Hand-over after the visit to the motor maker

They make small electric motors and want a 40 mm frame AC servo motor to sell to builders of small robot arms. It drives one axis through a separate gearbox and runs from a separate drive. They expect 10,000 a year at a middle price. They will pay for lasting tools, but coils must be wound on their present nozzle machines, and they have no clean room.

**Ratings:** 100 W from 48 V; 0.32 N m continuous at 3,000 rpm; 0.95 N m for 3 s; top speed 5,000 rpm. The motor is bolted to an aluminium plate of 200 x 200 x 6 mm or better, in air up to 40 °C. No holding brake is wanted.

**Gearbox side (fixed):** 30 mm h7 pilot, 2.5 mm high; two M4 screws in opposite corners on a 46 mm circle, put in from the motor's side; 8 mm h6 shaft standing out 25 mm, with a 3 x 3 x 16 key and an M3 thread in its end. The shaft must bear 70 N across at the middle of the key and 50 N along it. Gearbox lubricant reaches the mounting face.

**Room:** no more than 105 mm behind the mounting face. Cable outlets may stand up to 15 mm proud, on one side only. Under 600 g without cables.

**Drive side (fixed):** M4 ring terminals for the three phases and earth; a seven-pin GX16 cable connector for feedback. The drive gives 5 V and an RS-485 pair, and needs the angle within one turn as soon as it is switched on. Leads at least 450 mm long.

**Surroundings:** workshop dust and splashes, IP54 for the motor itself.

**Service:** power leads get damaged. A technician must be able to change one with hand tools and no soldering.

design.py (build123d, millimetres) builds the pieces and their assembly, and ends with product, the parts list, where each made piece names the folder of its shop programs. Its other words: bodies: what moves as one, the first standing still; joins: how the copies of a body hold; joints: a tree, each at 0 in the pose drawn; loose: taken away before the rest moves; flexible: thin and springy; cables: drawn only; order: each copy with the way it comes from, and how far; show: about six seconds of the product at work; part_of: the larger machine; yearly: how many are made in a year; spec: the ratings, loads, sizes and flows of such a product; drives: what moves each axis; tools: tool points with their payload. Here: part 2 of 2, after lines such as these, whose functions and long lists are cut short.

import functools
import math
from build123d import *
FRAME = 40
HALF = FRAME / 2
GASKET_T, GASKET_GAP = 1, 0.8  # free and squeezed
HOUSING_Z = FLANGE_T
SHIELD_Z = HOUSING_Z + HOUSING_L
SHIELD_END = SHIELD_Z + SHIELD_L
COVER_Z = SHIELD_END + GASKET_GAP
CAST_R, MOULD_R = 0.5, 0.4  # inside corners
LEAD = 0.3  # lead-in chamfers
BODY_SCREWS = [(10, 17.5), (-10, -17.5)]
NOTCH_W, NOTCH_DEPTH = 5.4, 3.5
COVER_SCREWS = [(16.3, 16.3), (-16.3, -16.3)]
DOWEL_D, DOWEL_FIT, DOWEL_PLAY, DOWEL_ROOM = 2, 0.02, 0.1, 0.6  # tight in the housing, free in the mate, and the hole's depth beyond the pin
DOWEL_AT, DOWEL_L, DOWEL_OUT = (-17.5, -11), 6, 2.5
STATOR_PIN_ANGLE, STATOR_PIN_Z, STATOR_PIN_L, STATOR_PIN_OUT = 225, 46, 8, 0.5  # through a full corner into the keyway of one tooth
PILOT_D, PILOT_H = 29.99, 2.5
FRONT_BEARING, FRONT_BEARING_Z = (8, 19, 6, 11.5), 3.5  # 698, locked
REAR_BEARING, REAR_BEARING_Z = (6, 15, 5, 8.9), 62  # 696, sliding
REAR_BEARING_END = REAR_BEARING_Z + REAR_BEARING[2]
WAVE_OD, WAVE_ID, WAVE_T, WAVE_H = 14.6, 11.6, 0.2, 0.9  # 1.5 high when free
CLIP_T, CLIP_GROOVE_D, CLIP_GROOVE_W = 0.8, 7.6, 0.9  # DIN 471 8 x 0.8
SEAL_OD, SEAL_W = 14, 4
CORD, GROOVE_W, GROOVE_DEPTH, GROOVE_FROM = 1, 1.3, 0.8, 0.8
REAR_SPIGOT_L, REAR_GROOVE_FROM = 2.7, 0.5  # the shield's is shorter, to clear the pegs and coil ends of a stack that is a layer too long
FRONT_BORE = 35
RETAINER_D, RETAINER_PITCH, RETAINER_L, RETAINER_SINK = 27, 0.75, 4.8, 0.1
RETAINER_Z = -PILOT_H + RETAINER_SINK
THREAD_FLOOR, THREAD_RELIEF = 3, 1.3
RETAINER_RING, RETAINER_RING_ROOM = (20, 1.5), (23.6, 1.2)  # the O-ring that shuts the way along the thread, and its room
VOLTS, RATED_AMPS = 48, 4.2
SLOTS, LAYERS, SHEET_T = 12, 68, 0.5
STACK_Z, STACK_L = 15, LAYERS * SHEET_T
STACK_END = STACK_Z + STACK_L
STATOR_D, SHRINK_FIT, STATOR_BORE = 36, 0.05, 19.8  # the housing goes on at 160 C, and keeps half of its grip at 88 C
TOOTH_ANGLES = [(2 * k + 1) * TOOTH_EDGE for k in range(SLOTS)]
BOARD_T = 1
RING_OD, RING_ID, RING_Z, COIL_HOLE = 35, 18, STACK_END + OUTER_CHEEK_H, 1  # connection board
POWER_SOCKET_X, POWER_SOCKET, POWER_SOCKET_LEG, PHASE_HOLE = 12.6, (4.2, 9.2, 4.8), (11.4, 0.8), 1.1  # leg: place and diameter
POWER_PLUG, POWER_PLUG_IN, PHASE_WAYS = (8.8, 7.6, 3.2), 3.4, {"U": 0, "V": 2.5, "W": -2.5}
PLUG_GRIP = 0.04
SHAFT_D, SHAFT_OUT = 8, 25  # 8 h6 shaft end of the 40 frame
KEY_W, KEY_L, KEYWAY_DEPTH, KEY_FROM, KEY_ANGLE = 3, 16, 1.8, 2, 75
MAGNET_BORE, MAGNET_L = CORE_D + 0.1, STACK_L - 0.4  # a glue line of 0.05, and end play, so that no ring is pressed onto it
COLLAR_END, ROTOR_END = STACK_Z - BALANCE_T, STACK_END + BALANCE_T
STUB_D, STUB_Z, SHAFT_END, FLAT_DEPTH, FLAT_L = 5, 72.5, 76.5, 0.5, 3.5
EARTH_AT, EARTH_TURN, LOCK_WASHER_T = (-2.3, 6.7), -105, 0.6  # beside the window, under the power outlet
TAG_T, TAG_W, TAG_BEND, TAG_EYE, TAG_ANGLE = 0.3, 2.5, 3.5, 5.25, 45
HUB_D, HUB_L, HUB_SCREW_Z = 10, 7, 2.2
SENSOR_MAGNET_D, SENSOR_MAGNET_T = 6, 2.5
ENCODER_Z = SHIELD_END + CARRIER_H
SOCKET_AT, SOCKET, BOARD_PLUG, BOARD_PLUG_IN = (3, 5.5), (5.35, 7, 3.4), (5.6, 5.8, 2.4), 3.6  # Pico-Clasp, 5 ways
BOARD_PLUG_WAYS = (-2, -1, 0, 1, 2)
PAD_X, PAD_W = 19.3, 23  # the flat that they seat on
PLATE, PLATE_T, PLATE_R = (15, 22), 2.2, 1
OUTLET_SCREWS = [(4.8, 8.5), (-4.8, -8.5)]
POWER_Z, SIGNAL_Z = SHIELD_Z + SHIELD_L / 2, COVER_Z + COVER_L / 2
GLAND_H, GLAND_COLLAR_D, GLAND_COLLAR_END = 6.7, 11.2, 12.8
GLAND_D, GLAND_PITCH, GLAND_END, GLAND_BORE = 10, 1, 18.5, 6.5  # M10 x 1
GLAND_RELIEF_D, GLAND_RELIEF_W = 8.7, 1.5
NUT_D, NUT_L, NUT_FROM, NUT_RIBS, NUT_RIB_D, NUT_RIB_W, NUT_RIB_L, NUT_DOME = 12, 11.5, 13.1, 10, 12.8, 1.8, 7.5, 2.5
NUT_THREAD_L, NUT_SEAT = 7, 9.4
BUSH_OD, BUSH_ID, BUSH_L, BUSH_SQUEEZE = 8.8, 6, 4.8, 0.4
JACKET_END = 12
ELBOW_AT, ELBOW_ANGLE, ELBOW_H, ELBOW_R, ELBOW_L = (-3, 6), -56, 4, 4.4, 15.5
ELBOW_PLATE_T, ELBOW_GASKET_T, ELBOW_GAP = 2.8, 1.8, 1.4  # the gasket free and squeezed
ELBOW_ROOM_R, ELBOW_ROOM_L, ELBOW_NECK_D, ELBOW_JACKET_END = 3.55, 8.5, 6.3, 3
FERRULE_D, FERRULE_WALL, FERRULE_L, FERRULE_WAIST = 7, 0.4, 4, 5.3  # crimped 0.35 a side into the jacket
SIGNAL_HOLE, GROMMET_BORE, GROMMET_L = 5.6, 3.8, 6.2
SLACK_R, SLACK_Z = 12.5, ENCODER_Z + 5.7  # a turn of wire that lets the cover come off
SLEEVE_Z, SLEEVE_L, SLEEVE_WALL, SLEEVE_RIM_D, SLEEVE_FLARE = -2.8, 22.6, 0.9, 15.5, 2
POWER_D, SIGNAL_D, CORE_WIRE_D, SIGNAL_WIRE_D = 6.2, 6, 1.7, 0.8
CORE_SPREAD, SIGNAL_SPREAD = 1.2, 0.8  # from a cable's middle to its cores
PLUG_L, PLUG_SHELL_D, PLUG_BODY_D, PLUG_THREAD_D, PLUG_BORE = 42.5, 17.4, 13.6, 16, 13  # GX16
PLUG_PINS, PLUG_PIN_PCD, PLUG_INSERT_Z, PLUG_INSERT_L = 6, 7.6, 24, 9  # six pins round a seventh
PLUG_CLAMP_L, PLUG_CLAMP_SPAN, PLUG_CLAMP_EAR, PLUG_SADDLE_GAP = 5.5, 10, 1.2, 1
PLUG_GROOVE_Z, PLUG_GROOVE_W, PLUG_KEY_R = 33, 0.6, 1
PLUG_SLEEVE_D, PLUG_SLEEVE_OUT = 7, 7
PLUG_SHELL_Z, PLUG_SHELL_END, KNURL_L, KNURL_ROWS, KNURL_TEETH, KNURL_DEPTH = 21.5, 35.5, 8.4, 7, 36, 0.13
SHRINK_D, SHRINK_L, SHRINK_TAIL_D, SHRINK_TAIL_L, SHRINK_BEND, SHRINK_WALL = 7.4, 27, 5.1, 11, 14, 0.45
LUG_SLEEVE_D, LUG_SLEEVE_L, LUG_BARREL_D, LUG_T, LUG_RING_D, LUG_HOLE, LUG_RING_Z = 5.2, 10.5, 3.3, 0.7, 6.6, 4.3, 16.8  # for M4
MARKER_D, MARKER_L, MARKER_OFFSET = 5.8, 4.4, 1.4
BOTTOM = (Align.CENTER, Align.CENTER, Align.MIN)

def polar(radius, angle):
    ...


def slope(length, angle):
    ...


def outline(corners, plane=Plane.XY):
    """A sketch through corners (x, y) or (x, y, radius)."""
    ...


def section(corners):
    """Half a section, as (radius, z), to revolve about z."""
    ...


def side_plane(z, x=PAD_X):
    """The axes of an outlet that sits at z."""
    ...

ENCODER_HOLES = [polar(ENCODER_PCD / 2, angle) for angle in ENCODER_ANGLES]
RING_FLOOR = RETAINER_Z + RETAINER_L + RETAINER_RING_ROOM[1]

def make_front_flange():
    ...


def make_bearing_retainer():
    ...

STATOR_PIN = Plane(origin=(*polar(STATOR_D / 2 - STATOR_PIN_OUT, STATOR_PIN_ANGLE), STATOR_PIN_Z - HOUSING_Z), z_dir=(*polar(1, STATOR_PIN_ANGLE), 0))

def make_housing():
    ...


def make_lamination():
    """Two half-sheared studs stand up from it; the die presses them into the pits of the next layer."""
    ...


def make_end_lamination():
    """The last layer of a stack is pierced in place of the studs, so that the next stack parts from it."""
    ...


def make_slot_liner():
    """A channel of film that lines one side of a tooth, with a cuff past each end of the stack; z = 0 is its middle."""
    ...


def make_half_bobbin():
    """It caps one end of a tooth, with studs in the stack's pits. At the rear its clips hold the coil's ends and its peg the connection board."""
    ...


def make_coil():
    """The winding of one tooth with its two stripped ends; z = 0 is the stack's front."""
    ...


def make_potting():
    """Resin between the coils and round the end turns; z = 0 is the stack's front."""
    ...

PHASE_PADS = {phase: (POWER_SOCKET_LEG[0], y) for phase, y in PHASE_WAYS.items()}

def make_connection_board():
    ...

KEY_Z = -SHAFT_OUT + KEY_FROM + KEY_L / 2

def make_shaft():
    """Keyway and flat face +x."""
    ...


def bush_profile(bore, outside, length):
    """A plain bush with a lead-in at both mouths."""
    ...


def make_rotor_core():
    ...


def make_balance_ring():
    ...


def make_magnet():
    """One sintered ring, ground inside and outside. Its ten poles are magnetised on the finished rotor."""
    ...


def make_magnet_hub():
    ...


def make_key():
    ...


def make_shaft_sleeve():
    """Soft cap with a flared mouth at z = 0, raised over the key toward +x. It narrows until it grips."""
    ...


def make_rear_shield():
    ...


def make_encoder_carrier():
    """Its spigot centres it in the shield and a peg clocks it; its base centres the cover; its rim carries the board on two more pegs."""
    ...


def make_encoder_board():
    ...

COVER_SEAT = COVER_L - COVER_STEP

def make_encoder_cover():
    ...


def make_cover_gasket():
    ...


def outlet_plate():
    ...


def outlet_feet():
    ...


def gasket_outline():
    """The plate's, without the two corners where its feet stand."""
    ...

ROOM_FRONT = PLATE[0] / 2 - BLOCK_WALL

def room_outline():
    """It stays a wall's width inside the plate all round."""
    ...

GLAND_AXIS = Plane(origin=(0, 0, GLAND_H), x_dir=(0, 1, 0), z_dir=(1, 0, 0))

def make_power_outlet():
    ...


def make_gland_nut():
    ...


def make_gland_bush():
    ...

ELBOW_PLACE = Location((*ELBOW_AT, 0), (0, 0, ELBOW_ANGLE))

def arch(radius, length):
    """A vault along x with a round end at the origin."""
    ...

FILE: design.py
def elbow_bore(reach=FRAME):
    """It passes the thickest jacket, but not the ferrule."""
    neck = ELBOW_NECK_D / 2
    with BuildPart() as bore:
        with Locations(Location((ELBOW_ROOM_L, 0, ELBOW_H), (0, 90, 0))):
            Cone(neck, neck + slope(reach, 0.6), reach, align=BOTTOM)
    return bore.part


def make_signal_elbow():
    """Its leg runs along x, slanting down between the screws, so that the cable passes under the power outlet."""
    with BuildPart() as elbow:
        extrude(ELBOW_PLACE.inverse() * outlet_plate(), ELBOW_PLATE_T)
        extrude(ELBOW_PLACE.inverse() * outlet_feet(), -ELBOW_GAP)
        add(arch(ELBOW_R, ELBOW_L))
        add(arch(ELBOW_ROOM_R, ELBOW_ROOM_L), mode=Mode.SUBTRACT)
        add(elbow_bore(), mode=Mode.SUBTRACT)
    return elbow.part


FERRULE_PLACE = Location((ELBOW_ROOM_L - FERRULE_L, 0, ELBOW_H), (0, 90, 0))
SIGNAL_CORE_PLACES = [polar(SIGNAL_SPREAD, (k - 2) * 360 / len(BOARD_PLUG_WAYS)) for k in range(len(BOARD_PLUG_WAYS))]  # up and across


def ferrule_side(skin):
    """The ferrule's waisted side, that far outside its bore."""
    mouth, waist, step = FERRULE_D / 2 - FERRULE_WALL + skin, FERRULE_WAIST / 2 + skin, FERRULE_L / 8
    return [(mouth, 0), (mouth, step), (waist, 2 * step), (waist, FERRULE_L - 2 * step), (mouth, FERRULE_L - step), (mouth, FERRULE_L)]


def make_ferrule():
    """Crimped onto the signal cable's jacket; its end bears on the elbow's neck and takes the pull."""
    with BuildPart() as ferrule:
        revolve(section([*ferrule_side(0), *reversed(ferrule_side(FERRULE_WALL))]), Axis.Z)
    return ferrule.part


def make_elbow_resin():
    """It fills the elbow round ferrule, jacket and every core, and so shuts the way to the encoder."""
    bend, jacket = ELBOW_JACKET_END, ELBOW_ROOM_L - FERRULE_L - ELBOW_JACKET_END
    with BuildPart() as cable_end:
        revolve(section([(0, -jacket), (SIGNAL_D / 2, -jacket), (SIGNAL_D / 2, 0), *ferrule_side(FERRULE_WALL), (0, FERRULE_L)]), Axis.Z)
    with BuildPart() as resin:
        add(arch(ELBOW_ROOM_R, ELBOW_ROOM_L))
        with Locations(FERRULE_PLACE):
            add(cable_end.part, mode=Mode.SUBTRACT)
        with BuildSketch(Plane.XY.offset(ELBOW_H - bend)) as cores:
            with Locations(*[(-up, across) for up, across in SIGNAL_CORE_PLACES]):
                Circle(SIGNAL_WIRE_D / 2)
        revolve(axis=Axis((bend, 0, ELBOW_H - bend), (0, 1, 0)), revolution_arc=90, mode=Mode.SUBTRACT)
        extrude(cores.sketch, -ELBOW_H, mode=Mode.SUBTRACT)
    return resin.part


def make_power_gasket():
    """A frame round the window and the earth screw."""
    with BuildPart() as gasket:
        extrude(gasket_outline(), GASKET_T)
        extrude(outline([(x, y, MOULD_R) for x, y in room_outline()]), GASKET_T, mode=Mode.SUBTRACT)
    return gasket.part


def make_signal_gasket():
    """With a grommet that lines the hole in the cover."""
    with BuildPart() as gasket:
        extrude(gasket_outline(), ELBOW_GASKET_T)
        with Locations(ELBOW_AT):
            Cylinder(SIGNAL_HOLE / 2, GROMMET_L, align=(Align.CENTER, Align.CENTER, Align.MAX))
            Hole(GROMMET_BORE / 2)
    return gasket.part


# ---------------------------------------------------------------- Bought parts

def ball_track(bore, outside, width, play):
    """The room that the balls run in."""
    return Pos(0, 0, width / 2) * Torus((bore + outside) / 4, 0.15 * (outside - bore) + play)


def make_inner_ring(bore, outside, width, land):
    track = ball_track(bore, outside, width, 0.02)
    with BuildPart() as ring:
        revolve(section(bush_profile(bore, land, width)), Axis.Z)
        add(track, mode=Mode.SUBTRACT)
    return ring.part


def make_outer_ring(bore, outside, width, land):
    """With its balls and its two shields, which lie below the faces."""
    r, face, shield = outside / 2, 0.425 * outside, land / 2 + 0.2
    balls = ball_track(bore, outside, width, 0)
    with BuildPart() as ring:
        revolve(section([(shield, LEAD), (face, LEAD), (face, 0), (r - LEAD, 0), (r, LEAD), (r, width - LEAD), (r - LEAD, width), (face, width),
                         (face, width - LEAD), (shield, width - LEAD)]), Axis.Z)
        add(balls)
    return ring.part


def wave_edge(radius):
    wave = (WAVE_H - WAVE_T) / 2
    return Edge.make_spline([(*polar(radius, angle), wave + polar(wave, 3 * angle)[0]) for angle in range(0, 360, 10)], periodic=True)


def make_wave_washer():
    with BuildPart() as washer:
        extrude(Face.make_surface_from_curves(wave_edge(WAVE_ID / 2), wave_edge(WAVE_OD / 2)), WAVE_T, dir=(0, 0, 1))
    return washer.part


def make_circlip():
    inner, lug, back, gap, lug_w = CLIP_GROOVE_D / 2, 3.2, 1.5, 1.8, 2.4
    across = (gap + lug_w) / 2
    with BuildPart() as clip:
        with BuildSketch():
            with Locations((0, 0.2 * back)):
                Circle(inner + 0.8 * back)
            with Locations((-across, -0.6 * inner), (across, -0.6 * inner)):
                Rectangle(lug_w, inner + lug, align=(Align.CENTER, Align.MAX))
            Circle(inner + lug, mode=Mode.INTERSECT)
            Circle(inner, mode=Mode.SUBTRACT)
            Rectangle(gap, inner + 2 * lug, align=(Align.CENTER, Align.MAX), mode=Mode.SUBTRACT)
            with Locations((-across, -5.4), (across, -5.4)):
                Circle(0.6, mode=Mode.SUBTRACT)
        extrude(amount=CLIP_T)
    return clip.part


def make_shaft_seal():
    """Its back and dust lip lie at z = 0; its open side, with the sprung main lip, faces the oil."""
    lip, r, w = SHAFT_D / 2, SEAL_OD / 2, SEAL_W
    with BuildPart() as seal:
        revolve(section([(lip, 0), (r - 0.2, 0), (r, 0.3), (r, w - 0.3), (r - 0.2, w), (r - 0.9, w), (r - 0.9, 1.1), (lip + 1.3, 1.1), (lip + 1.3, w - 0.3),
                         (lip + 0.8, w - 0.3), (lip, w - 1.1), (lip + 0.7, 1.1), (lip + 0.7, 0.8), (lip, 0.2)]), Axis.Z)
        with Locations((0, 0, w - 1.3)):
            Torus(lip + 1.4, 0.4)
    return seal.part


def make_dowel(length):
    with BuildPart() as dowel:
        Cylinder(DOWEL_D / 2, length, align=BOTTOM)
        chamfer(dowel.edges().filter_by(GeomType.CIRCLE), 0.2)
    return dowel.part


def make_o_ring(bore, cord=CORD):
    with BuildPart() as ring:
        Torus((bore + cord) / 2, cord / 2)
    return ring.part


def make_cap_screw(length):
    """ISO 4762 M2.5."""
    with BuildPart() as screw:
        revolve(section([(0, -length), (0.95, -length), (1.25, LEAD - length), (1.25, 0), (2.25, 0), (2.25, 2.25), (2.05, 2.5), (0, 2.5)]), Axis.Z)
        with BuildSketch(Plane.XY.offset(2.5)):
            RegularPolygon(1, 6, major_radius=False)
        extrude(amount=-1.4, mode=Mode.SUBTRACT)
    return screw.part


def make_pan_screw(d, length):
    """ISO 7045, cross recess."""
    head = {2: 1.6, 2.5: 2.1}[d]
    with BuildPart() as screw:
        revolve(section([(0, -length), (0.38 * d, -length), (d / 2, 0.12 * d - length), (d / 2, 0), (d, 0), (d, head, 0.55 * head), (0, head)]), Axis.Z)
        for turn in (0, 90):
            with BuildSketch(Plane.XZ.rotated((0, 0, turn))):
                Polygon((-0.55 * d, head), (-0.15 * d, 0.35 * head), (0.15 * d, 0.35 * head), (0.55 * d, head), align=None)
            extrude(amount=0.12 * d, both=True, mode=Mode.SUBTRACT)
    return screw.part


def make_set_screw():
    """ISO 4026 M2 x 3."""
    with BuildPart() as screw:
        revolve(section([(0, -3), (0.75, -3), (1, -2.75), (1, 0), (0, 0)]), Axis.Z)
        with BuildSketch():
            RegularPolygon(0.45, 6, major_radius=False)
        extrude(amount=-1.2, mode=Mode.SUBTRACT)
    return screw.part


TAG_TAIL = Location((TAG_BEND, 0, 0), (0, -TAG_ANGLE, 0))


def make_earth_tag():
    with BuildPart() as tag:
        with BuildSketch():
            Circle(2.4)
            Rectangle(TAG_BEND, TAG_W, align=(Align.MIN, Align.CENTER))
            Circle(1.35, mode=Mode.SUBTRACT)
        with BuildSketch(Plane(TAG_TAIL)):
            Rectangle(TAG_EYE, TAG_W, align=(Align.MIN, Align.CENTER))
            with Locations((TAG_EYE, 0)):
                Circle(TAG_W / 2)
                Circle(0.6, mode=Mode.SUBTRACT)
        extrude(amount=TAG_T)
    return tag.part


def make_lock_washer():
    """DIN 127 B 2.5, pressed flat."""
    with BuildPart() as washer:
        revolve(section([(1.3, 0), (2.55, 0), (2.55, LOCK_WASHER_T), (1.3, LOCK_WASHER_T)]), Axis.Z, 350)
    return washer.part


def make_sensor_magnet():
    with BuildPart() as magnet:
        Cylinder(SENSOR_MAGNET_D / 2, SENSOR_MAGNET_T, align=BOTTOM)
        chamfer(magnet.edges().filter_by(GeomType.CIRCLE), 0.2)
    return magnet.part


def keyed_section(plug, x, grip=0):
    """A plug's outline, seen along the way it goes in; two ribs low on its sides let it in one way up only."""
    _, width, height = plug
    with BuildSketch(Plane.YZ.offset(x)) as keyed:
        Rectangle(width - grip, height - grip)
        with Locations((0, -height / 4)):
            Rectangle(width + 0.5, 0.6)
    return keyed.sketch


def socket_head(socket, plug, depth):
    """Its mouth lies at x = 0 and faces +x."""
    with BuildPart() as head:
        Box(*socket, align=(Align.MAX, Align.CENTER, Align.CENTER))
        extrude(keyed_section(plug, 0, PLUG_GRIP), -depth, mode=Mode.SUBTRACT)
    return head.part


def make_keyed_plug(plug, depth, ways, wire):
    """As it sits in its socket's mouth, with a way for each wire at its back."""
    length = plug[0]
    with BuildPart() as body:
        extrude(keyed_section(plug, -depth), length)
        chamfer(body.faces().sort_by(Axis.X)[0].edges(), 0.2)
        with BuildSketch(Plane.YZ.offset(length - depth)):
            with Locations(*[(y, 0) for y in ways]):
                Rectangle(wire, wire + 0.4)
        extrude(amount=-1.5, mode=Mode.SUBTRACT)
    return body.part


def make_board_socket():
    return socket_head(SOCKET, BOARD_PLUG, BOARD_PLUG_IN)


POWER_MOUTH_X, POWER_RISER_H = POWER_SOCKET_X + POWER_SOCKET[0] / 2, POWER_Z - RING_Z - BOARD_T


def make_power_socket():
    """Side entry, on a riser that carries its three legs down to the board."""
    depth, width, height = POWER_SOCKET
    head = socket_head(POWER_SOCKET, POWER_PLUG, POWER_PLUG_IN)
    with BuildPart() as socket:
        add(head)
        with Locations((0, 0, -POWER_RISER_H)):
            Box(depth, width, POWER_RISER_H - height / 2, align=(Align.MAX, Align.CENTER, Align.MIN))
        with BuildSketch(Plane.XY.offset(-POWER_RISER_H)):
            with Locations(*[(x - POWER_MOUTH_X, y) for x, y in PHASE_PADS.values()]):
                Circle(POWER_SOCKET_LEG[1] / 2)
        extrude(amount=-BOARD_T)
    return socket.part


def make_plug_shell():
    """GX16 cable connector; the cable enters at z = 0 through a saddle clamp."""
    shell, body, thread, clamp = PLUG_SHELL_D / 2, PLUG_BODY_D / 2, PLUG_THREAD_D / 2, PLUG_SLEEVE_D / 2 + 0.9
    knurl_z, root, bore, turns = PLUG_SHELL_Z + 0.5, PLUG_THREAD_D / 2 - 0.5, PLUG_BORE / 2, 5
    knurl = [(shell - KNURL_DEPTH * (k % 2 == 0), knurl_z + k * KNURL_L / KNURL_ROWS / 2) for k in range(2 * KNURL_ROWS + 1)]
    crests = [(thread - 0.25 * (k % 2 == 0), PLUG_L - turns - LEAD + k / 2) for k in range(2 * turns + 1)]
    with BuildPart() as plug:
        revolve(section([(SIGNAL_D / 2, 0), (clamp, 0), (clamp, PLUG_CLAMP_L), (clamp + 0.8, PLUG_CLAMP_L + 0.5), (body - LEAD, 10, 3), (body - LEAD, 12), (body, 12.3),
                         (body, PLUG_SHELL_Z), (shell - 0.6, PLUG_SHELL_Z), *knurl, (shell, knurl_z + KNURL_L + LEAD), (shell, PLUG_SHELL_END - 0.5), (shell - 0.5, PLUG_SHELL_END),
                         (root, PLUG_SHELL_END), (root, PLUG_L - turns - 1), *crests, (root, PLUG_L), (bore, PLUG_L), (bore, PLUG_INSERT_Z), (bore - 1, PLUG_INSERT_Z),
                         (bore - 1, 11), (SIGNAL_D / 2, PLUG_CLAMP_L + 1)]), Axis.Z)
        with BuildSketch(Plane.XY.offset(PLUG_SHELL_Z)):
            Circle(shell + 1)
            Polygon(*[polar(shell + 0.02 - 1.5 * KNURL_DEPTH * (k % 2), k * 180 / KNURL_TEETH) for k in range(2 * KNURL_TEETH)], align=None, mode=Mode.SUBTRACT)
        extrude(amount=KNURL_L + 0.5, mode=Mode.SUBTRACT)
        with BuildSketch(Plane.XZ.offset(-PLUG_CLAMP_EAR)):
            with Locations((0, PLUG_CLAMP_L / 2 - 0.3)):
                SlotCenterToCenter(PLUG_CLAMP_SPAN, PLUG_CLAMP_L - 0.8)
        extrude(amount=2 * PLUG_CLAMP_EAR)
        with Locations(*[Location((side * PLUG_CLAMP_SPAN / 2, PLUG_CLAMP_EAR, PLUG_CLAMP_L / 2 - 0.3), (-90, 0, 0)) for side in (-1, 1)]):
            add(make_pan_screw(2, 5))
        Cylinder(PLUG_SLEEVE_D / 2, PLUG_CLAMP_L + 2, align=BOTTOM, mode=Mode.SUBTRACT)
        with Locations((0, PLUG_CLAMP_EAR, PLUG_CLAMP_L - 0.4)):
            Box(PLUG_BODY_D, PLUG_BODY_D, PLUG_SADDLE_GAP, align=(Align.CENTER, Align.MIN, Align.MIN), mode=Mode.SUBTRACT)
        revolve(section([(shell, PLUG_GROOVE_Z), (shell, PLUG_GROOVE_Z + PLUG_GROOVE_W), (shell - PLUG_GROOVE_W / 2, PLUG_GROOVE_Z + PLUG_GROOVE_W / 2)]), Axis.Z, mode=Mode.SUBTRACT)
        with BuildSketch(Plane.XY.offset(PLUG_INSERT_Z + PLUG_INSERT_L)):
            with Locations((0, -bore)):
                Circle(PLUG_KEY_R)
            Circle(bore + 0.2, mode=Mode.INTERSECT)
        extrude(amount=PLUG_L - PLUG_INSERT_Z - PLUG_INSERT_L - 0.5)
    return plug.part


def make_plug_sleeve():
    """Shrunk onto the jacket where the connector's saddle grips it."""
    r, jacket = PLUG_SLEEVE_D / 2, SIGNAL_D / 2
    with BuildPart() as sleeve:
        revolve(section([(jacket, -PLUG_SLEEVE_OUT), (r - 0.2, -PLUG_SLEEVE_OUT), (r, 1 - PLUG_SLEEVE_OUT), (r, PLUG_CLAMP_L + 1), (jacket, PLUG_CLAMP_L + 1)]), Axis.Z)
    return sleeve.part


PLUG_PIN_PLACES = [(0, 0)] + [polar(PLUG_PIN_PCD / 2, k * 360 / PLUG_PINS) for k in range(PLUG_PINS)]


def make_plug_insert():
    with BuildPart() as insert:
        Cylinder(PLUG_BORE / 2, PLUG_INSERT_L, align=BOTTOM)
        with Locations(*PLUG_PIN_PLACES):
            Hole(0.5)
    return insert.part


def make_plug_pin():
    with BuildPart() as pin:
        revolve(section([(0, -3), (0.75, -3), (0.75, 0), (0.5, 0), (0.5, PLUG_INSERT_L + 7, 0.4), (0, PLUG_INSERT_L + 7)]), Axis.Z)
    return pin.part


SHRINK_BEND_R = SHRINK_TAIL_L / math.radians(SHRINK_BEND)


def make_heat_shrink():
    """Shrunk over the jacket's end and the four cores; its tail bends toward +x."""
    r, tail, jacket = SHRINK_D / 2, SHRINK_TAIL_D / 2, POWER_D / 2
    with BuildPart() as shrink:
        revolve(section([(jacket, 0), (r - 0.2, 0), (r, 2), (r, SHRINK_L - 2.2, 2), (tail, SHRINK_L), (tail - SHRINK_WALL, SHRINK_L), (jacket, SHRINK_L - 2.5)]), Axis.Z)
        with BuildSketch(Plane.XY.offset(SHRINK_L)):
            Circle(tail)
            Circle(tail - SHRINK_WALL, mode=Mode.SUBTRACT)
        revolve(axis=Axis((SHRINK_BEND_R, 0, SHRINK_L), (0, 1, 0)), revolution_arc=SHRINK_BEND)
    return shrink.part


def make_lug():
    """Ring terminal; the wire comes in along +z."""
    r = LUG_BARREL_D / 2
    with BuildPart() as lug:
        with BuildSketch(Plane.XY.offset(LUG_SLEEVE_L - 4.5)):
            Circle(r)
            Circle(CORE_WIRE_D / 2, mode=Mode.SUBTRACT)
        extrude(amount=5.5)
        with BuildSketch(Plane.XZ.offset(r - LUG_T - 0.1)):
            with Locations((0, LUG_RING_Z)):
                Circle(LUG_RING_D / 2)
                Rectangle(LUG_BARREL_D - 0.6, LUG_RING_Z - LUG_SLEEVE_L - 0.2, align=(Align.CENTER, Align.MAX))
                Circle(LUG_HOLE / 2, mode=Mode.SUBTRACT)
        extrude(amount=LUG_T)
    return lug.part


def make_lug_sleeve():
    r, barrel = LUG_SLEEVE_D / 2, LUG_BARREL_D / 2
    with BuildPart() as sleeve:
        revolve(section([(r - 0.7, 0), (r, 0, 0.5), (r, 4.2, 4), (barrel + 0.5, 6.5, 4), (barrel + 0.5, LUG_SLEEVE_L), (barrel, LUG_SLEEVE_L), (barrel, 5.5), (r - 0.7, 4)]), Axis.Z)
    return sleeve.part


def make_marker():
    """Push-on marker: an eye on the core, inside a soft loop that hangs toward +x."""
    with BuildPart() as marker:
        with BuildSketch():
            with Locations((MARKER_OFFSET, 0)):
                Circle(MARKER_D / 2)
                Circle(MARKER_D / 2 - 0.6, mode=Mode.SUBTRACT)
            Circle(CORE_WIRE_D / 2 + 0.55)
            Circle(CORE_WIRE_D / 2, mode=Mode.SUBTRACT)
        extrude(amount=MARKER_L / 2, both=True)
    return marker.part


# ---------------------------------------------------------------- Places

MOTOR = Location(Plane(origin=(0, 0, HALF), x_dir=(-1, 0, 0), z_dir=(0, 1, 0)))
ROTOR = MOTOR * Rot(0, 0, KEY_ANGLE)
POWER_OUTLET = MOTOR * side_plane(POWER_Z, PAD_X + GASKET_GAP).location
SIGNAL_OUTLET = MOTOR * side_plane(SIGNAL_Z, PAD_X + ELBOW_GAP).location
GLAND = POWER_OUTLET * GLAND_AXIS.location
ELBOW = SIGNAL_OUTLET * ELBOW_PLACE
BOARD_MOUTH = MOTOR * Pos(SOCKET_AT[0] + SOCKET[0] / 2, SOCKET_AT[1], ENCODER_Z + BOARD_T + SOCKET[2] / 2)
POWER_MOUTH = MOTOR * Pos(POWER_MOUTH_X, 0, POWER_Z)
EARTH_TAG = POWER_OUTLET * Location((*EARTH_AT, -GASKET_GAP), (0, 0, EARTH_TURN))
FLIP = Rot(180, 0, 0)


def lying(start, toward, roll=0):
    """A place whose z runs from start toward a point, with y up before it is rolled."""
    way = (Vector(toward) - Vector(start)).normalized()
    return Location(Plane(origin=start, x_dir=Vector(0, 0, 1).cross(way), z_dir=way)) * Rot(0, 0, roll)


SIGNAL_PLUG = lying((87.6, 58.2, 9.1), (111.4, 22.8, 8.7), -25)
HEAT_SHRINK = lying((42, 55.5, 3.7), (51.5, 32, 3.7))
LUGS = {"U": lying((71.2, -17.2, 8.2), (76.8, -37, 7.8), 20), "V": lying((63.8, -20.6, 2.7), (63.5, -40, 3.8), -45),
        "W": lying((72, -16, 2.6), (76, -35, 3.7), -50), "PE": lying((89.7, -7.7, 2.7), (98, -26, 3.7), -80)}
MARKERS = {"U": lying((66.8, -2.3, 8.2), (69.8, -12, 8.3), 200), "V": lying((63.6, -18.2, 2.9), (63.8, -28, 2.9), 180),
           "W": lying((66.6, 3.2, 2.9), (70, -7, 2.9), 170), "PE": lying((84, -2, 3.6), (92, -8.8, 3.3), 205)}
CORE_FINISH = {"U": "#b81f3a plastic", "V": "#1f62c8 plastic", "W": "black plastic", "PE": "#cdc23a plastic"}


# ---------------------------------------------------------------- Cables

def on(place, point, way=None):
    """A point of a cable and its direction, given in a piece's axes."""
    start = (place * Pos(point)).position
    return (start, (place * Pos(Vector(point) + Vector(way))).position - start) if way else start


def cable(d, finish, points):
    """A cable through points; where one has no direction of its own, it follows its neighbours."""
    stops = [point if isinstance(point, tuple) and len(point) == 2 else (Vector(point), None) for point in points]
    through = []
    for k, (here, way) in enumerate(stops):
        if way is None:
            before, after = here - stops[k - 1][0], stops[k + 1][0] - here
            way = before.normalized() * after.length + after.normalized() * before.length
        through.append(["stator", [round(v, 2) for v in here], [round(v, 3) for v in way.normalized()]])
    return {"d": d, "finish": finish, "through": through}


ALONG = (0, 0, 1)
POWER_RUN = [(-27.4, 29.5, 19.2), (-30.5, 19.5, 17), (-36, 11, 13), (-45.5, 2, 8.5), (-58.5, -5, 4.8), (-75, -9, 3.3), (-90, -7.5, 3.2), (-106.5, 0.5, 3.2), (-120, 14.5, 3.2),
             (-128.5, 29.5, 3.2), (-135, 57, 3.2), (-134, 76, 3.2), (-128.5, 97, 3.2), (-118, 116.5, 3.2), (-101.5, 135, 3.2), (-79.5, 147, 3.2), (-53.5, 150.5, 3.2),
             (-29.5, 144.5, 3.2), (-10.5, 133, 3.2), (4, 120, 3.2), (17, 102.5, 3.2), (29.5, 81.5, 3.3)]
SIGNAL_RUN = [(-28.3, 71.8, 6.1), (-34.3, 65.9, 3.5), (-46.2, 50.4, 3.8), (-58.5, 41, 3.1), (-74, 35, 3.4), (-91.5, 32, 4.6), (-108, 32.5, 7), (-122, 36, 9.5), (-139.5, 47, 9.5),
              (-152.5, 62, 6.5), (-162.5, 82.5, 3.8), (-165.5, 100.5, 3.1), (-162, 120.5, 3.1), (-150.5, 140.5, 3.1), (-132.5, 159, 3.1), (-106.5, 174.5, 3.1), (-79, 181.5, 3.1),
              (-54.5, 181.5, 3.1), (-30, 175, 3.1), (-4, 162.5, 3.1), (21, 144, 3.1), (44, 118.5, 3.6), (65, 90, 6)]
CORE_IN_GLAND = {core: polar(CORE_SPREAD, angle) for core, angle in (("U", 270), ("V", 0), ("W", 180), ("PE", 90))}
CORE_IN_SHRINK = {core: polar(CORE_SPREAD, angle) for core, angle in (("U", 90), ("V", 180), ("W", 270), ("PE", 0))}
CORE_TAILS = {"U": [(62.7, 10, 7)], "V": [(61.2, 8.5, 3.2), (63, -5, 2.9)], "W": [], "PE": [(65.5, 13, 3.6), (74.5, 5.8, 3.6)]}
SHRINK_MOUTH = HEAT_SHRINK * Pos(SHRINK_BEND_R, 0, SHRINK_L) * Rot(0, SHRINK_BEND, 0) * Pos(-SHRINK_BEND_R, 0, 0)
SIGNAL_CORES = ["red plastic", "black plastic", "blue plastic", "white plastic", "green plastic"]  # 5 V, 0 V, A, B and the screen's sleeved drain wire
PLUG_JACKET_END = 11


def inner_core(core):
    """From the power plug, or the earth tag, round under the hood into the jacket."""
    if core == "PE":
        start = [on(EARTH_TAG * TAG_TAIL, (TAG_EYE, 0, TAG_T), (0.5, 0.5, 1))]
    else:
        start = [on(POWER_MOUTH, (POWER_PLUG[0] - POWER_PLUG_IN - inside, PHASE_WAYS[core], 0), (1, 0, 0)) for inside in (1, 0)]
    return cable(CORE_WIRE_D, CORE_FINISH[core], [*start, *[on(GLAND, (*CORE_IN_GLAND[core], z), ALONG) for z in (ROOM_FRONT, JACKET_END)]])


def outer_core(core):
    """From the jacket's end through the heat-shrink and its marker into its ring terminal."""
    x, y = CORE_IN_SHRINK[core]
    return cable(CORE_WIRE_D, CORE_FINISH[core], [on(HEAT_SHRINK, (x, y, SHRINK_L - 3), ALONG), on(SHRINK_MOUTH, (x, y, 0), ALONG), *CORE_TAILS[core],
                                                  on(MARKERS[core], (0, 0, 0), ALONG), on(LUGS[core], (0, 0, 1), ALONG), on(LUGS[core], (0, 0, LUG_SLEEVE_L - 2), ALONG)])


def signal_core(finish, up, across, way):
    """From the board's plug once round under the cover, through the grommet and the elbow's resin into the jacket."""
    forward, outward, _ = Vector(-up, across).rotate(Axis.Z, ELBOW_ANGLE)
    slack = [on(MOTOR, (*polar(SLACK_R + outward, angle), SLACK_Z - forward - dip), (*polar(1, angle - 90), dip / 8)) for angle, dip in ((-20, 1.2), (-90, 0), (-160, 0), (-230, 0), (-290, 0))]
    return cable(SIGNAL_WIRE_D, finish, [*[on(BOARD_MOUTH, (BOARD_PLUG[0] - BOARD_PLUG_IN - inside, way, 0), (1, 0, 0)) for inside in (1, 0)], *slack,
                                         *[on(ELBOW, (-up, across, z), ALONG) for z in (-ELBOW_GAP - GROMMET_L - 1, ELBOW_H - ELBOW_JACKET_END)],
                                         on(ELBOW, (ELBOW_JACKET_END, across, ELBOW_H + up), (1, 0, 0))])


def plug_core(finish, pin):
    """From the jacket's end to a solder cup of the signal plug."""
    x, y = PLUG_PIN_PLACES[pin]
    return cable(SIGNAL_WIRE_D, finish, [on(SIGNAL_PLUG, (x / 3, y / 3, PLUG_JACKET_END), ALONG), on(SIGNAL_PLUG, (x, y, PLUG_INSERT_Z - 3), ALONG)])


# ---------------------------------------------------------------- Assembly

if __name__ == "__main__":
    lamination, end_lamination, liner, half_bobbin, coil = make_lamination(), make_end_lamination(), make_slot_liner(), make_half_bobbin(), make_coil()
    lug, lug_sleeve, marker, plug_pin, balance_ring, dowel = make_lug(), make_lug_sleeve(), make_marker(), make_plug_pin(), make_balance_ring(), make_dowel(DOWEL_L)
    flange_screw, shield_screw = make_cap_screw(8), make_cap_screw(16)
    cover_screw, board_screw, outlet_screw, elbow_screw = make_pan_screw(2.5, 20), make_pan_screw(2, 14), make_pan_screw(2, 6), make_pan_screw(2, 8)
    teeth = [MOTOR * Rot(0, 0, angle) for angle in TOOTH_ANGLES]
    assembly = Compound(children=[
        MOTOR * Pos(0, 0, HOUSING_Z) * make_housing(),  # Housing-1
        *[MOTOR * Pos(*DOWEL_AT, z) * dowel for z in (HOUSING_Z - DOWEL_OUT, SHIELD_Z + DOWEL_OUT - DOWEL_L)],  # Body dowel
        MOTOR * Pos(0, 0, HOUSING_Z) * STATOR_PIN.location * make_dowel(STATOR_PIN_L),  # Stator pin-1
        MOTOR * make_front_flange(),  # Front flange-1
        MOTOR * Pos(0, 0, RETAINER_Z) * make_bearing_retainer(),  # Bearing retainer-1
        MOTOR * Pos(0, 0, RETAINER_Z + SEAL_W) * FLIP * make_shaft_seal(),  # Shaft seal-1
        MOTOR * Pos(0, 0, RING_FLOOR - RETAINER_RING_ROOM[1] / 2) * make_o_ring(*RETAINER_RING),  # Retainer O-ring-1
        MOTOR * Pos(0, 0, FRONT_BEARING_Z) * make_outer_ring(*FRONT_BEARING),  # Front bearing outer ring-1
        MOTOR * Pos(0, 0, HOUSING_Z + GROOVE_FROM + GROOVE_W / 2) * make_o_ring(FRONT_BORE - 2 * CORD),  # Front O-ring-1
        *[MOTOR * Pos(x, y, NOTCH_DEPTH) * FLIP * flange_screw for x, y in BODY_SCREWS],  # Flange screw

        *[tooth * Pos(0, 0, STACK_Z + layer * SHEET_T) * lamination for tooth in teeth for layer in range(LAYERS - 1)],  # Stator lamination
        *[tooth * Pos(0, 0, STACK_END - SHEET_T) * end_lamination for tooth in teeth],  # End lamination
        *[tooth * Pos(0, 0, STACK_Z + STACK_L / 2) * side * liner for tooth in teeth for side in (Location(), FLIP)],  # Slot liner
        *[tooth * end * half_bobbin for tooth in teeth for end in (Pos(0, 0, STACK_Z) * FLIP, Pos(0, 0, STACK_END))],  # Half bobbin
        *[tooth * Pos(0, 0, STACK_Z) * coil for tooth in teeth],  # Stator coil
        MOTOR * Pos(0, 0, STACK_Z) * make_potting(),  # Potting resin-1
        MOTOR * Pos(0, 0, RING_Z) * make_connection_board(),  # Connection board-1
        POWER_MOUTH * make_power_socket(),  # Power socket-1
        POWER_MOUTH * make_keyed_plug(POWER_PLUG, POWER_PLUG_IN, PHASE_WAYS.values(), CORE_WIRE_D),  # Power plug-1
        ROTOR * make_shaft(),  # Shaft-1
        ROTOR * Pos(SHAFT_D / 2 - KEYWAY_DEPTH, 0, KEY_Z) * Rot(0, 90, 0) * make_key(),  # Key-1
        ROTOR * Pos(0, 0, FRONT_BEARING_Z - CLIP_T) * make_circlip(),  # Circlip-1
        ROTOR * Pos(0, 0, FRONT_BEARING_Z) * make_inner_ring(*FRONT_BEARING),  # Front bearing inner ring-1
        ROTOR * Pos(0, 0, STACK_Z) * make_rotor_core(),  # Rotor core-1
        *[ROTOR * Pos(0, 0, z) * balance_ring for z in (COLLAR_END, STACK_END)],  # Balance ring
        ROTOR * Pos(0, 0, STACK_Z + (STACK_L - MAGNET_L) / 2) * make_magnet(),  # Rotor magnet-1
        ROTOR * Pos(0, 0, REAR_BEARING_Z) * make_inner_ring(*REAR_BEARING),  # Rear bearing inner ring-1
        ROTOR * Pos(0, 0, STUB_Z) * make_magnet_hub(),  # Magnet hub-1
        ROTOR * Pos(STUB_D / 2 - FLAT_DEPTH + 3, 0, STUB_Z + HUB_SCREW_Z) * Rot(0, 90, 0) * make_set_screw(),  # Hub screw-1
        ROTOR * Pos(0, 0, STUB_Z + HUB_L - SENSOR_MAGNET_T) * make_sensor_magnet(),  # Encoder magnet-1
        ROTOR * Pos(0, 0, SLEEVE_Z) * make_shaft_sleeve(),  # Shaft sleeve-1
        MOTOR * Pos(0, 0, REAR_BEARING_Z) * make_outer_ring(*REAR_BEARING),  # Rear bearing outer ring-1
        MOTOR * Pos(0, 0, REAR_BEARING_END) * make_wave_washer(),  # Wave washer-1
        MOTOR * Pos(0, 0, SHIELD_Z) * make_rear_shield(),  # Rear shield-1
        MOTOR * Pos(0, 0, SHIELD_Z - REAR_GROOVE_FROM - GROOVE_W / 2) * make_o_ring(STATOR_D - 2 * CORD),  # Rear O-ring-1
        *[MOTOR * Pos(x, y, SHIELD_END - NOTCH_DEPTH) * shield_screw for x, y in BODY_SCREWS],  # Shield screw
        EARTH_TAG * make_earth_tag(),  # Earth tag-1
        EARTH_TAG * Pos(0, 0, TAG_T) * make_lock_washer(),  # Earth washer-1
        EARTH_TAG * Pos(0, 0, TAG_T + LOCK_WASHER_T) * make_pan_screw(2.5, 5),  # Earth screw-1
        MOTOR * Pos(0, 0, SHIELD_END) * make_encoder_carrier(),  # Encoder carrier-1
        MOTOR * Pos(0, 0, ENCODER_Z) * make_encoder_board(),  # Encoder board-1
        *[MOTOR * Pos(x, y, ENCODER_Z + BOARD_T) * board_screw for x, y in ENCODER_HOLES],  # Board screw
        BOARD_MOUTH * make_board_socket(),  # Board socket-1
        BOARD_MOUTH * make_keyed_plug(BOARD_PLUG, BOARD_PLUG_IN, BOARD_PLUG_WAYS, SIGNAL_WIRE_D),  # Board plug-1
        MOTOR * Pos(0, 0, SHIELD_END - (GASKET_T - GASKET_GAP) / 2) * make_cover_gasket(),  # Cover gasket-1
        MOTOR * Pos(0, 0, COVER_Z) * make_encoder_cover(),  # Encoder cover-1
        *[MOTOR * Pos(x, y, COVER_Z + COVER_SEAT) * cover_screw for x, y in COVER_SCREWS],  # Cover screw
        POWER_OUTLET * Pos(0, 0, -(GASKET_GAP + GASKET_T) / 2) * make_power_gasket(),  # Power gasket-1
        POWER_OUTLET * make_power_outlet(),  # Power outlet-1
        GLAND * Pos(0, 0, GLAND_END - BUSH_SQUEEZE) * make_gland_bush(),  # Gland bush-1
        GLAND * Pos(0, 0, NUT_FROM) * make_gland_nut(),  # Gland nut-1
        SIGNAL_OUTLET * Pos(0, 0, -(ELBOW_GAP + ELBOW_GASKET_T) / 2) * make_signal_gasket(),  # Signal gasket-1
        ELBOW * make_signal_elbow(),  # Signal elbow-1
        ELBOW * FERRULE_PLACE * make_ferrule(),  # Cable ferrule-1
        ELBOW * make_elbow_resin(),  # Elbow resin-1
        *[POWER_OUTLET * Pos(x, y, PLATE_T) * outlet_screw for x, y in OUTLET_SCREWS],  # Outlet screw
        *[SIGNAL_OUTLET * Pos(x, y, ELBOW_PLATE_T) * elbow_screw for x, y in OUTLET_SCREWS],  # Elbow screw
        SIGNAL_PLUG * make_plug_shell(),  # Signal plug shell-1
        SIGNAL_PLUG * Pos(0, 0, PLUG_INSERT_Z) * make_plug_insert(),  # Signal plug insert-1
        *[SIGNAL_PLUG * Pos(x, y, PLUG_INSERT_Z) * plug_pin for x, y in PLUG_PIN_PLACES],  # Signal plug pin
        SIGNAL_PLUG * make_plug_sleeve(),  # Plug sleeve-1
        HEAT_SHRINK * make_heat_shrink(),  # Heat-shrink-1
        *[place * marker for place in MARKERS.values()],  # Core marker
        *[place * lug for place in LUGS.values()],  # Ring terminal
        LUGS["U"] * lug_sleeve,  # Red terminal sleeve-1
        LUGS["V"] * lug_sleeve,  # Blue terminal sleeve-1
        LUGS["W"] * lug_sleeve,  # Black terminal sleeve-1
        LUGS["PE"] * lug_sleeve,  # Yellow terminal sleeve-1
    ])


# ---------------------------------------------------------------- Product

def copies(name, count, first=1):
    return [f"{name}-{k}" for k in range(first, first + count)]


def put(names, way=None, travel=20, **more):
    return {"put": [names] if isinstance(names, str) else names, **({"from": way, "travel": travel} if way else {}), **more}


def made(folder, material, finish, **more):
    return {"folder": folder, "material": material, "finish": finish, **more}


def thread(male, d, pitch, start, end):
    return {"threads": [{"male": male, "d": d, "pitch": pitch, "from": start, "to": end}]}


def heading(place, way):
    return [round(v, 4) for v in on(place, (0, 0, 0), way)[1]]


def stack(tooth):
    return [*copies("Stator lamination", LAYERS - 1, tooth * (LAYERS - 1) + 1), f"End lamination-{tooth + 1}"]


def stack_steps(tooth):
    # These steps happen inside the stamping die, one a stroke: it delivers each stack as one piece, twelve to a motor
    first, *rest = stack(tooth)
    return [put(first), *[put(layer, REAR, 2) for layer in rest]]


def tooth_steps(tooth):
    place = MOTOR * Rot(0, 0, TOOTH_ANGLES[tooth])
    liners, (front, rear) = copies("Slot liner", 2, 2 * tooth + 1), copies("Half bobbin", 2, 2 * tooth + 1)
    return [put(f"@stack {tooth + 1}"), *[put(liner, heading(place, (0, side, 0)), 8) for liner, side in zip(liners, (1, -1))],
            put(front, FRONT), put(rear, REAR), put(f"Stator coil-{tooth + 1}", in_place="wound")]


def tooth_joins(tooth):
    # A laser seam runs down the whole groove between two stacks: their middle layers are named for it
    layers, coil, middle = stack(tooth), f"Stator coil-{tooth + 1}", LAYERS // 2
    liners, bobbins = copies("Slot liner", 2, 2 * tooth + 1), copies("Half bobbin", 2, 2 * tooth + 1)
    return [*[[a, b, "press"] for a, b in zip(layers, layers[1:])], [layers[middle], stack((tooth + 1) % SLOTS)[middle], "weld"],
            [bobbins[0], layers[0], "glue"], [bobbins[1], layers[-1], "glue"], *[[coil, name, "glue"] for name in (*liners, *bobbins)], [coil, "Connection board-1", "solder"],
            [coil, "Potting resin-1", "glue"]]


FRONT, REAR, SIDE = [0, -1, 0], [0, 1, 0], [-1, 0, 0]
BLACK_PAINT, BLACK_NYLON = "#34342f paint", "#1e1f21 plastic"
GX16 = "GX16-7 aviation cable connector, 7 pins, outside thread M16 x 1, 200 V 5 A"
LUG = "insulated crimp ring terminal RV1.25-4S, M4, 0.5-1.5 mm2, 19 A"
LUG_SLEEVES = ["Red terminal sleeve", "Blue terminal sleeve", "Black terminal sleeve", "Yellow terminal sleeve"]
LOWEST_FIRST = list(enumerate(LUGS))[::-1]
POWER_CONNECTOR = "3 ways, 2.5 mm pitch, keyed, 250 V 8 A, 125 C"

product = {
    "name": "40 mm frame AC servo motor, 100 W",
    "yearly": 10000,
    "part_of": "robot axis, with its servo drive and gearbox",
    "pieces": {
        "Housing": made("housing", "aluminium 6063-T6", BLACK_PAINT),
        "Front flange": made("front_flange", "aluminium A380", "aluminium", **thread(False, RETAINER_D, RETAINER_PITCH, [0, 0, -PILOT_H], [0, 0, THREAD_FLOOR - THREAD_RELIEF])),
        "Bearing retainer": made("bearing_retainer", "aluminium A380", "#3c3c42 paint", **thread(True, RETAINER_D, RETAINER_PITCH, [0, 0, 0], [0, 0, RETAINER_L])),
        "Rear shield": made("rear_shield", "aluminium A380", BLACK_PAINT),
        "Encoder cover": made("encoder_cover", "aluminium A380", BLACK_PAINT),
        "Cover gasket": made("cover_gasket", "silicone", "#a9adb0 rubber"),  # 40 Shore A
        "Stator lamination": made("stator_lamination", "electrical steel M400-50A", "steel"),
        "End lamination": made("end_lamination", "electrical steel M400-50A", "steel"),
        # Like the wire, it comes off a reel at the winding machine, which creases and cuts it
        "Slot liner": {"bought": "slot insulation tape DMD 0.2 x 35, class F, 9 long", "material": "PET", "finish": "white plastic", "grams": 0.07},
        "Half bobbin": made("half_bobbin", "PBT-GF30", "#e8e2cf plastic"),
        "Stator coil": {"bought": "enamelled copper wire 0.63 mm, grade 2, class F, 17 turns", "material": "copper", "finish": "copper", "grams": 4},
        "Potting resin": {"bought": "filled epoxy potting resin, class F, 0.6 W/mK", "material": "epoxy", "finish": "clear", "grams": 3.1},
        "Connection board": made("connection_board", "FR4", "green plastic"),
        "Power socket": {"bought": f"side-entry board socket on a 12 mm riser, {POWER_CONNECTOR}", "material": "PBT-GF30", "finish": "#e8e2cf plastic", "grams": 0.9},
        "Power plug": {"bought": f"latching crimp plug for 0.75 mm2, {POWER_CONNECTOR}", "material": "PBT-GF30", "finish": "white plastic", "grams": 0.4},
        "Shaft": made("shaft", "steel C45", "bright steel"),
        "Rotor core": made("rotor_core", "free-cutting steel 11SMnPb30", "steel"),
        "Balance ring": made("balance_ring", "brass C360", "brass"),
        "Rotor magnet": {"bought": "radial ring magnet NdFeB N40SH, 19 x 14.6 x 33.6, ground, 10 poles, 150 C", "material": "neodymium", "finish": "nickel", "grams": 29},
        "Magnet hub": made("magnet_hub", "brass C360", "brass"),
        "Encoder magnet": {"bought": "disc magnet NdFeB N35SH, 6 x 2.5, magnetised across its diameter, 150 C", "material": "neodymium", "finish": "nickel", "grams": 0.53},
        "Encoder carrier": made("encoder_carrier", "PBT-GF30", BLACK_NYLON),
        "Encoder board": made("encoder_board", "FR4", "green plastic"),
        "Board socket": {"bought": "Molex Pico-Clasp socket 202396-0507, 5 ways, 50 V 1 A, 105 C", "material": "PA6-GF30", "finish": "#e8e2cf plastic", "grams": 0.15},
        "Board plug": {"bought": "Molex Pico-Clasp plug 501330-0500, 5 ways, keyed, latching, 50 V 1 A, 105 C", "material": "PBT-GF30", "finish": "white plastic", "grams": 0.1},
        "Power outlet": made("power_outlet", "PA6-GF30", BLACK_NYLON, **thread(True, GLAND_D, GLAND_PITCH, [GLAND_COLLAR_END + GLAND_RELIEF_W, 0, GLAND_H], [GLAND_END, 0, GLAND_H])),
        "Gland nut": made("gland_nut", "PA6", BLACK_NYLON, **thread(False, GLAND_D, GLAND_PITCH, [0, 0, 0], [0, 0, NUT_THREAD_L])),
        "Gland bush": made("gland_bush", "rubber NBR", "black rubber"),
        "Power gasket": made("power_gasket", "rubber NBR", "black rubber"),
        "Signal elbow": made("signal_elbow", "PA6-GF30", BLACK_NYLON),
        "Cable ferrule": {"bought": "crimp ferrule 7 x 6.2 x 4, tinned brass", "material": "brass, tinned", "finish": "tinned", "grams": 0.26},
        "Elbow resin": {"bought": "polyurethane cable potting resin, 120 C", "material": "polyurethane", "finish": "black plastic", "grams": 0.4},
        "Signal gasket": made("signal_gasket", "rubber NBR", "black rubber"),
        "Shaft sleeve": made("shaft_sleeve", "TPE", "#d6b84a plastic"),
        "Front bearing outer ring": {"bought": "BEARING 698"},
        "Front bearing inner ring": {"bought": "BEARING 698"},
        "Rear bearing outer ring": {"bought": "BEARING 696"},
        "Rear bearing inner ring": {"bought": "BEARING 696"},
        "Wave washer": {"bought": "wave spring washer for bearing 696, 14.6 x 11.6 x 0.2, 20 N", "material": "spring steel", "finish": "bright steel", "grams": 0.1, "flexible": True},
        "Circlip": {"bought": "shaft circlip DIN 471 8 x 0.8, groove 7.6 x 0.9", "material": "spring steel", "finish": "blackened spring steel", "grams": 0.235, "flexible": True},
        "Shaft seal": {"bought": "rotary shaft seal 8 x 14 x 4, type AS, FKM", "material": "rubber FKM", "finish": "black rubber", "grams": 0.7},  # greased between its lips
        "Key": {"bought": "parallel key DIN6885 A 3 x 3 x 16, steel C45", "material": "steel C45", "finish": "bright steel", "grams": 1.08},
        "Body dowel": {"bought": "ISO2338 2x6"},
        "Stator pin": {"bought": "ISO2338 2x8"},
        "Front O-ring": {"bought": "ORING 33x1"},
        "Rear O-ring": {"bought": "ORING 34x1"},
        "Retainer O-ring": {"bought": "ORING 20x1.5"},
        # The retainer and every screw but the earth screw go in with medium threadlocker, which no join names
        "Flange screw": {"bought": "ISO4762 M2.5x8", "finish": "nickel"},
        "Shield screw": {"bought": "ISO4762 M2.5x16", "finish": "nickel"},
        "Cover screw": {"bought": "ISO7045 M2.5x20", "finish": "nickel"},
        "Earth screw": {"bought": "ISO7045 M2.5x5", "finish": "nickel"},
        "Board screw": {"bought": "ISO7045 M2x14", "finish": "nickel"},
        "Outlet screw": {"bought": "ISO7045 M2x6", "finish": "nickel"},
        "Elbow screw": {"bought": "ISO7045 M2x8", "finish": "nickel"},
        "Hub screw": {"bought": "ISO4026 M2x3"},
        "Earth tag": {"bought": "solder tag M2.5, tail bent up 45 deg", "material": "brass, tinned", "finish": "tinned", "grams": 0.076},
        "Earth washer": {"bought": "spring lock washer M2.5, DIN 127 B, 2.6 x 5.1 x 0.6", "material": "spring steel", "finish": "zinc steel", "grams": 0.07},
        "Signal plug shell": {"bought": GX16, "material": "zinc alloy, nickel plated", "finish": "nickel", "grams": 19},
        "Signal plug insert": {"bought": GX16, "material": "phenolic", "finish": "black plastic", "grams": 1.5},
        "Signal plug pin": {"bought": GX16, "material": "brass, silver plated", "finish": "brass", "grams": 0.15},
        "Plug sleeve": {"bought": "heat-shrink tube 9/3, polyolefin, 14 long", "material": "polyolefin", "finish": "#262728 rubber", "grams": 0.15},
        "Heat-shrink": {"bought": "heat-shrink tube 9/3, polyolefin, 38 long", "material": "polyolefin", "finish": "#262728 rubber", "grams": 0.5},
        "Core marker": {"bought": "push-on cable marker EC-0, PVC", "material": "pvc", "finish": "#ecc95a plastic", "grams": 0.06},
        "Ring terminal": {"bought": LUG, "material": "copper, tinned", "finish": "tin", "grams": 0.5},
        **{name: {"bought": LUG, "material": "pvc", "finish": finish, "grams": 0.1}
           for name, finish in zip(LUG_SLEEVES, ("#b81f3a plastic", "#2a72f0 plastic", "black plastic", "#ecd54a plastic"))},
    },
    "bodies": {
        "stator": ["Housing-1"],
        "rotor": ["Shaft-1", "Key-1", "Circlip-1", "Front bearing inner ring-1", "Rear bearing inner ring-1", "Rotor core-1", *copies("Balance ring", 2), "Rotor magnet-1",
                  "Magnet hub-1", "Hub screw-1", "Encoder magnet-1"],
        "sleeve": ["Shaft sleeve-1"],
    },
    "joins": [
        *[join for tooth in range(SLOTS) for join in tooth_joins(tooth)],
        [stack(0)[LAYERS // 2], "Housing-1", "press"],  # the housing is shrunk onto the whole welded ring: one layer is named for it
        *[[name, "Shaft-1", "press"] for name in ("Rotor core-1", *copies("Balance ring", 2), "Front bearing inner ring-1", "Rear bearing inner ring-1", "Key-1")],
        *[[name, "Housing-1", "press"] for name in (*copies("Body dowel", 2), "Stator pin-1")],
        ["Rotor magnet-1", "Rotor core-1", "glue"],  # elastic magnet adhesive (addition-curing silicone), cured at 130 C before magnetising, so that the warm core never stretches the ring
        ["Encoder magnet-1", "Magnet hub-1", "glue"],
        ["Shaft seal-1", "Bearing retainer-1", "press"],
        ["Board socket-1", "Encoder board-1", "solder"],
        ["Power socket-1", "Connection board-1", "solder"],
        ["Board plug-1", "Board socket-1", "press"], ["Power plug-1", "Power socket-1", "press"],
        ["Elbow resin-1", "Signal elbow-1", "glue"], ["Elbow resin-1", "Cable ferrule-1", "glue"],
    ],
    "joints": [
        {"name": "shaft", "type": "hinge", "on": "stator", "moves": "rotor", "at": [0, 0, HALF], "axis": FRONT},
        {"name": "sleeve", "type": "slide", "on": "rotor", "moves": "sleeve", "at": [0, SLEEVE_Z, HALF], "axis": FRONT, "range": [0, 35], "loose": True},
    ],
    # 4 coils x 17 turns a phase link 0.0085 Wb cold and 0.0078 Wb with the magnet at 100 C: 0.083 N m/A warm, and 39 V between lines at 5,000 rpm
    # Warm, 4.2 A gives 0.35 N m and 12.6 A gives 1.0; iron, seal and bearings take 0.025 of it. The peak at 3,000 rpm needs 22 of the 27 V that a phase has
    # 0.31 ohm a phase (0.41 warm) gives 22 W, and the drag 8 W more. On a 200 x 200 x 6 aluminium plate (1.6 K/W) in air of 40 C the frame reaches 88 C,
    # the encoder board 95 C and the winding (0.45 K/W through its liners) 99 C, or 132 C after a peak of 3 s
    "drives": [{"joint": "shaft", "by": ["Stator coil-1", "Rotor magnet-1"], "rated": 0.32, "peak": 0.95, "speed": 30000, "brake": False}],
    # Supply, all from the separate drive, which also holds the fuse, the overload trip and the stop circuit:
    #   motor: three phases from a 48 V link, 4.2 A rated, 12.6 A peak for 3 s; power cable 4 x 0.75 mm2, 105 C, red U, blue V, black W, to the keyed plug under the power outlet
    #   plug: rated for 8 A continuous; a peak warms its contacts by 11 K
    #   earth: the yellow-green core, to the tag on the rear shield beside that plug
    #   encoder: 5 V, 60 mA, and its RS-485 pair; screened signal cable 2 x 2 x 0.08 mm2, 105 C, from pins 1 to 4 of the GX16 connector to the board's socket
    #   screen: its drain wire runs from pin 5 to the board's fifth way, and on through a board screw to the frame
    #   heat: the drive limits I2t, and trips when the encoder reports 100 C, so that a poor heat sink is seen too
    "cables": [
        cable(POWER_D, "#232426 rubber", [on(GLAND, (0, 0, JACKET_END), ALONG), on(GLAND, (0, 0, NUT_FROM + NUT_L), ALONG), *POWER_RUN,
                                          on(HEAT_SHRINK, (0, 0, 0), ALONG), on(HEAT_SHRINK, (0, 0, SHRINK_L - 3), ALONG)]),
        cable(SIGNAL_D, "#232426 rubber", [on(ELBOW, (ELBOW_JACKET_END, 0, ELBOW_H), (1, 0, 0)), on(ELBOW, (ELBOW_L, 0, ELBOW_H), (1, 0, 0)), *SIGNAL_RUN,
                                           on(SIGNAL_PLUG, (0, 0, -PLUG_SLEEVE_OUT), ALONG), on(SIGNAL_PLUG, (0, 0, PLUG_JACKET_END), ALONG)]),
        *[inner_core(core) for core in LUGS],
        *[outer_core(core) for core in LUGS],
        *[signal_core(finish, *place, way) for finish, place, way in zip(SIGNAL_CORES, SIGNAL_CORE_PLACES, BOARD_PLUG_WAYS)],
        *[plug_core(finish, pin) for pin, finish in enumerate(SIGNAL_CORES, 1)],
    ],
    "order": [
        *[{"group": f"stack {tooth + 1}", "steps": stack_steps(tooth)} for tooth in range(SLOTS)],
        *[{"group": f"tooth {tooth + 1}", "steps": tooth_steps(tooth)} for tooth in range(SLOTS)],
        # The twelve wound teeth are closed in onto a mandrel all at once, each tongue finding its groove, and welded there: listed one by one
        {"group": "ring of teeth", "steps": [put("@tooth 1"), *[put(f"@tooth {tooth + 1}", REAR, 45) for tooth in range(1, SLOTS)]]},
        {"group": "connection", "steps": [put("Connection board-1"), put("Power socket-1", REAR, 10)]},
        {"group": "wound stator", "steps": [put("@ring of teeth"), put("@connection", REAR), put("Potting resin-1", in_place="poured")]},
        {"group": "magnet rotor", "steps": [
            put("Shaft-1"), put("Balance ring-1", REAR, 70), put("Rotor core-1", REAR, 70), put("Rotor magnet-1", REAR, 70),
            put("Balance ring-2", REAR, 35), put(["Rear bearing inner ring-1", "Rear bearing outer ring-1"], REAR)]},
        {"group": "retainer", "steps": [put("Bearing retainer-1"), put("Shaft seal-1", FRONT, 10)]},
        {"group": "drive end", "steps": [
            put("Front flange-1"), put(["Front bearing inner ring-1", "Front bearing outer ring-1"], FRONT), put("Front O-ring-1", REAR, 10),
            put("@magnet rotor", REAR, 45), put("Circlip-1", FRONT, 35), put("Retainer O-ring-1", FRONT, 35), put("@retainer", FRONT, 35)]},
        {"group": "shield", "steps": [put("Rear shield-1"), put("Rear O-ring-1", FRONT, 10), put("Wave washer-1", FRONT)]},
        {"group": "hub", "steps": [put("Magnet hub-1"), put("Encoder magnet-1", REAR, 10)]},
        {"group": "encoder", "steps": [put("Encoder board-1"), put("Board socket-1", REAR, 10)]},
        # The signal cable is threaded through the elbow, crimped, drawn back against the neck and potted
        {"group": "elbow", "steps": [put("Signal elbow-1"), put("Cable ferrule-1", heading(ELBOW, (0, 0, -1)), 12), put("Elbow resin-1", in_place="poured")]},
        {"group": "cover", "steps": [put("Encoder cover-1"), put("Signal gasket-1", SIDE), put("@elbow", SIDE), put(copies("Elbow screw", 2), SIDE)]},
        put("Housing-1"), put("Stator pin-1", heading(MOTOR * STATOR_PIN.location, ALONG), 12), put("Body dowel-1", FRONT, 8), put("Body dowel-2", REAR, 8),
        put("@wound stator", REAR, 55),
        put("@drive end", FRONT, 85), put(copies("Flange screw", 2), FRONT),
        put("@shield", REAR, 30), put(copies("Shield screw", 2), REAR, 25),
        # The power cable comes with plug and earth tag on its cores, and with gasket, outlet, bush and nut loose on its jacket
        put("Power plug-1", SIDE), put("Earth tag-1", SIDE), put("Earth washer-1", SIDE), put("Earth screw-1", SIDE),
        put("Power gasket-1", SIDE), put("Power outlet-1", SIDE), put(copies("Outlet screw", 2), SIDE),
        put("Gland bush-1", FRONT), put("Gland nut-1", FRONT),
        put("@hub", REAR, 10), put("Hub screw-1", heading(ROTOR, (1, 0, 0)), 20),
        put("Encoder carrier-1", REAR), put("@encoder", REAR), put(copies("Board screw", 3), REAR), put("Cover gasket-1", REAR), put("Board plug-1", SIDE),
        put("@cover", REAR, 25), put(copies("Cover screw", 2), REAR, 30),
        put("Plug sleeve-1", heading(SIGNAL_PLUG, ALONG), 20),
        put(["Signal plug shell-1", "Signal plug insert-1", *copies("Signal plug pin", PLUG_PINS + 1)], heading(SIGNAL_PLUG, ALONG), 30),
        put("Heat-shrink-1", heading(HEAT_SHRINK, ALONG), 40),
        *[put(f"Core marker-{k + 1}", heading(MARKERS[core], ALONG), 6) for k, core in LOWEST_FIRST],
        *[put([f"Ring terminal-{k + 1}", f"{LUG_SLEEVES[k]}-1"], heading(LUGS[core], ALONG), 20) for k, core in LOWEST_FIRST],
        put("Key-1", heading(ROTOR, (1, 0, 0)), 10), put("Shaft sleeve-1", FRONT, 30),
    ],
    "tools": [{"on": "Shaft-1", "at": [0, KEY_Z, HALF], "payload_kg": 7}],
    "show": [
        {"move": {"sleeve": 35}, "seconds": 1},
        {"move": {"shaft": 90}, "seconds": 0.6}, {"move": {"shaft": 180}, "seconds": 0.6}, {"move": {"shaft": -90}, "seconds": 1},
        {"move": {"shaft": 1080}, "seconds": 2.2}, {"move": {"sleeve": 0}, "seconds": 0.8},
    ],
    "spec": {
        "grams": 500,
        "volts": VOLTS, "watts": 100, "ip": 54,  # the motor; the cable ends are open
        "loads": [{"on": "Shaft-1", "newtons": 70, "way": [0, 0, -1], "at": [0, KEY_Z, HALF]}, {"on": "Shaft-1", "newtons": 50, "way": REAR, "at": [0, -SHAFT_OUT, HALF]},
                  {"joint": "shaft", "newton_metres": 0.95}],
        "mates": [["Front flange-1", "PCD 46"]],
    },
}
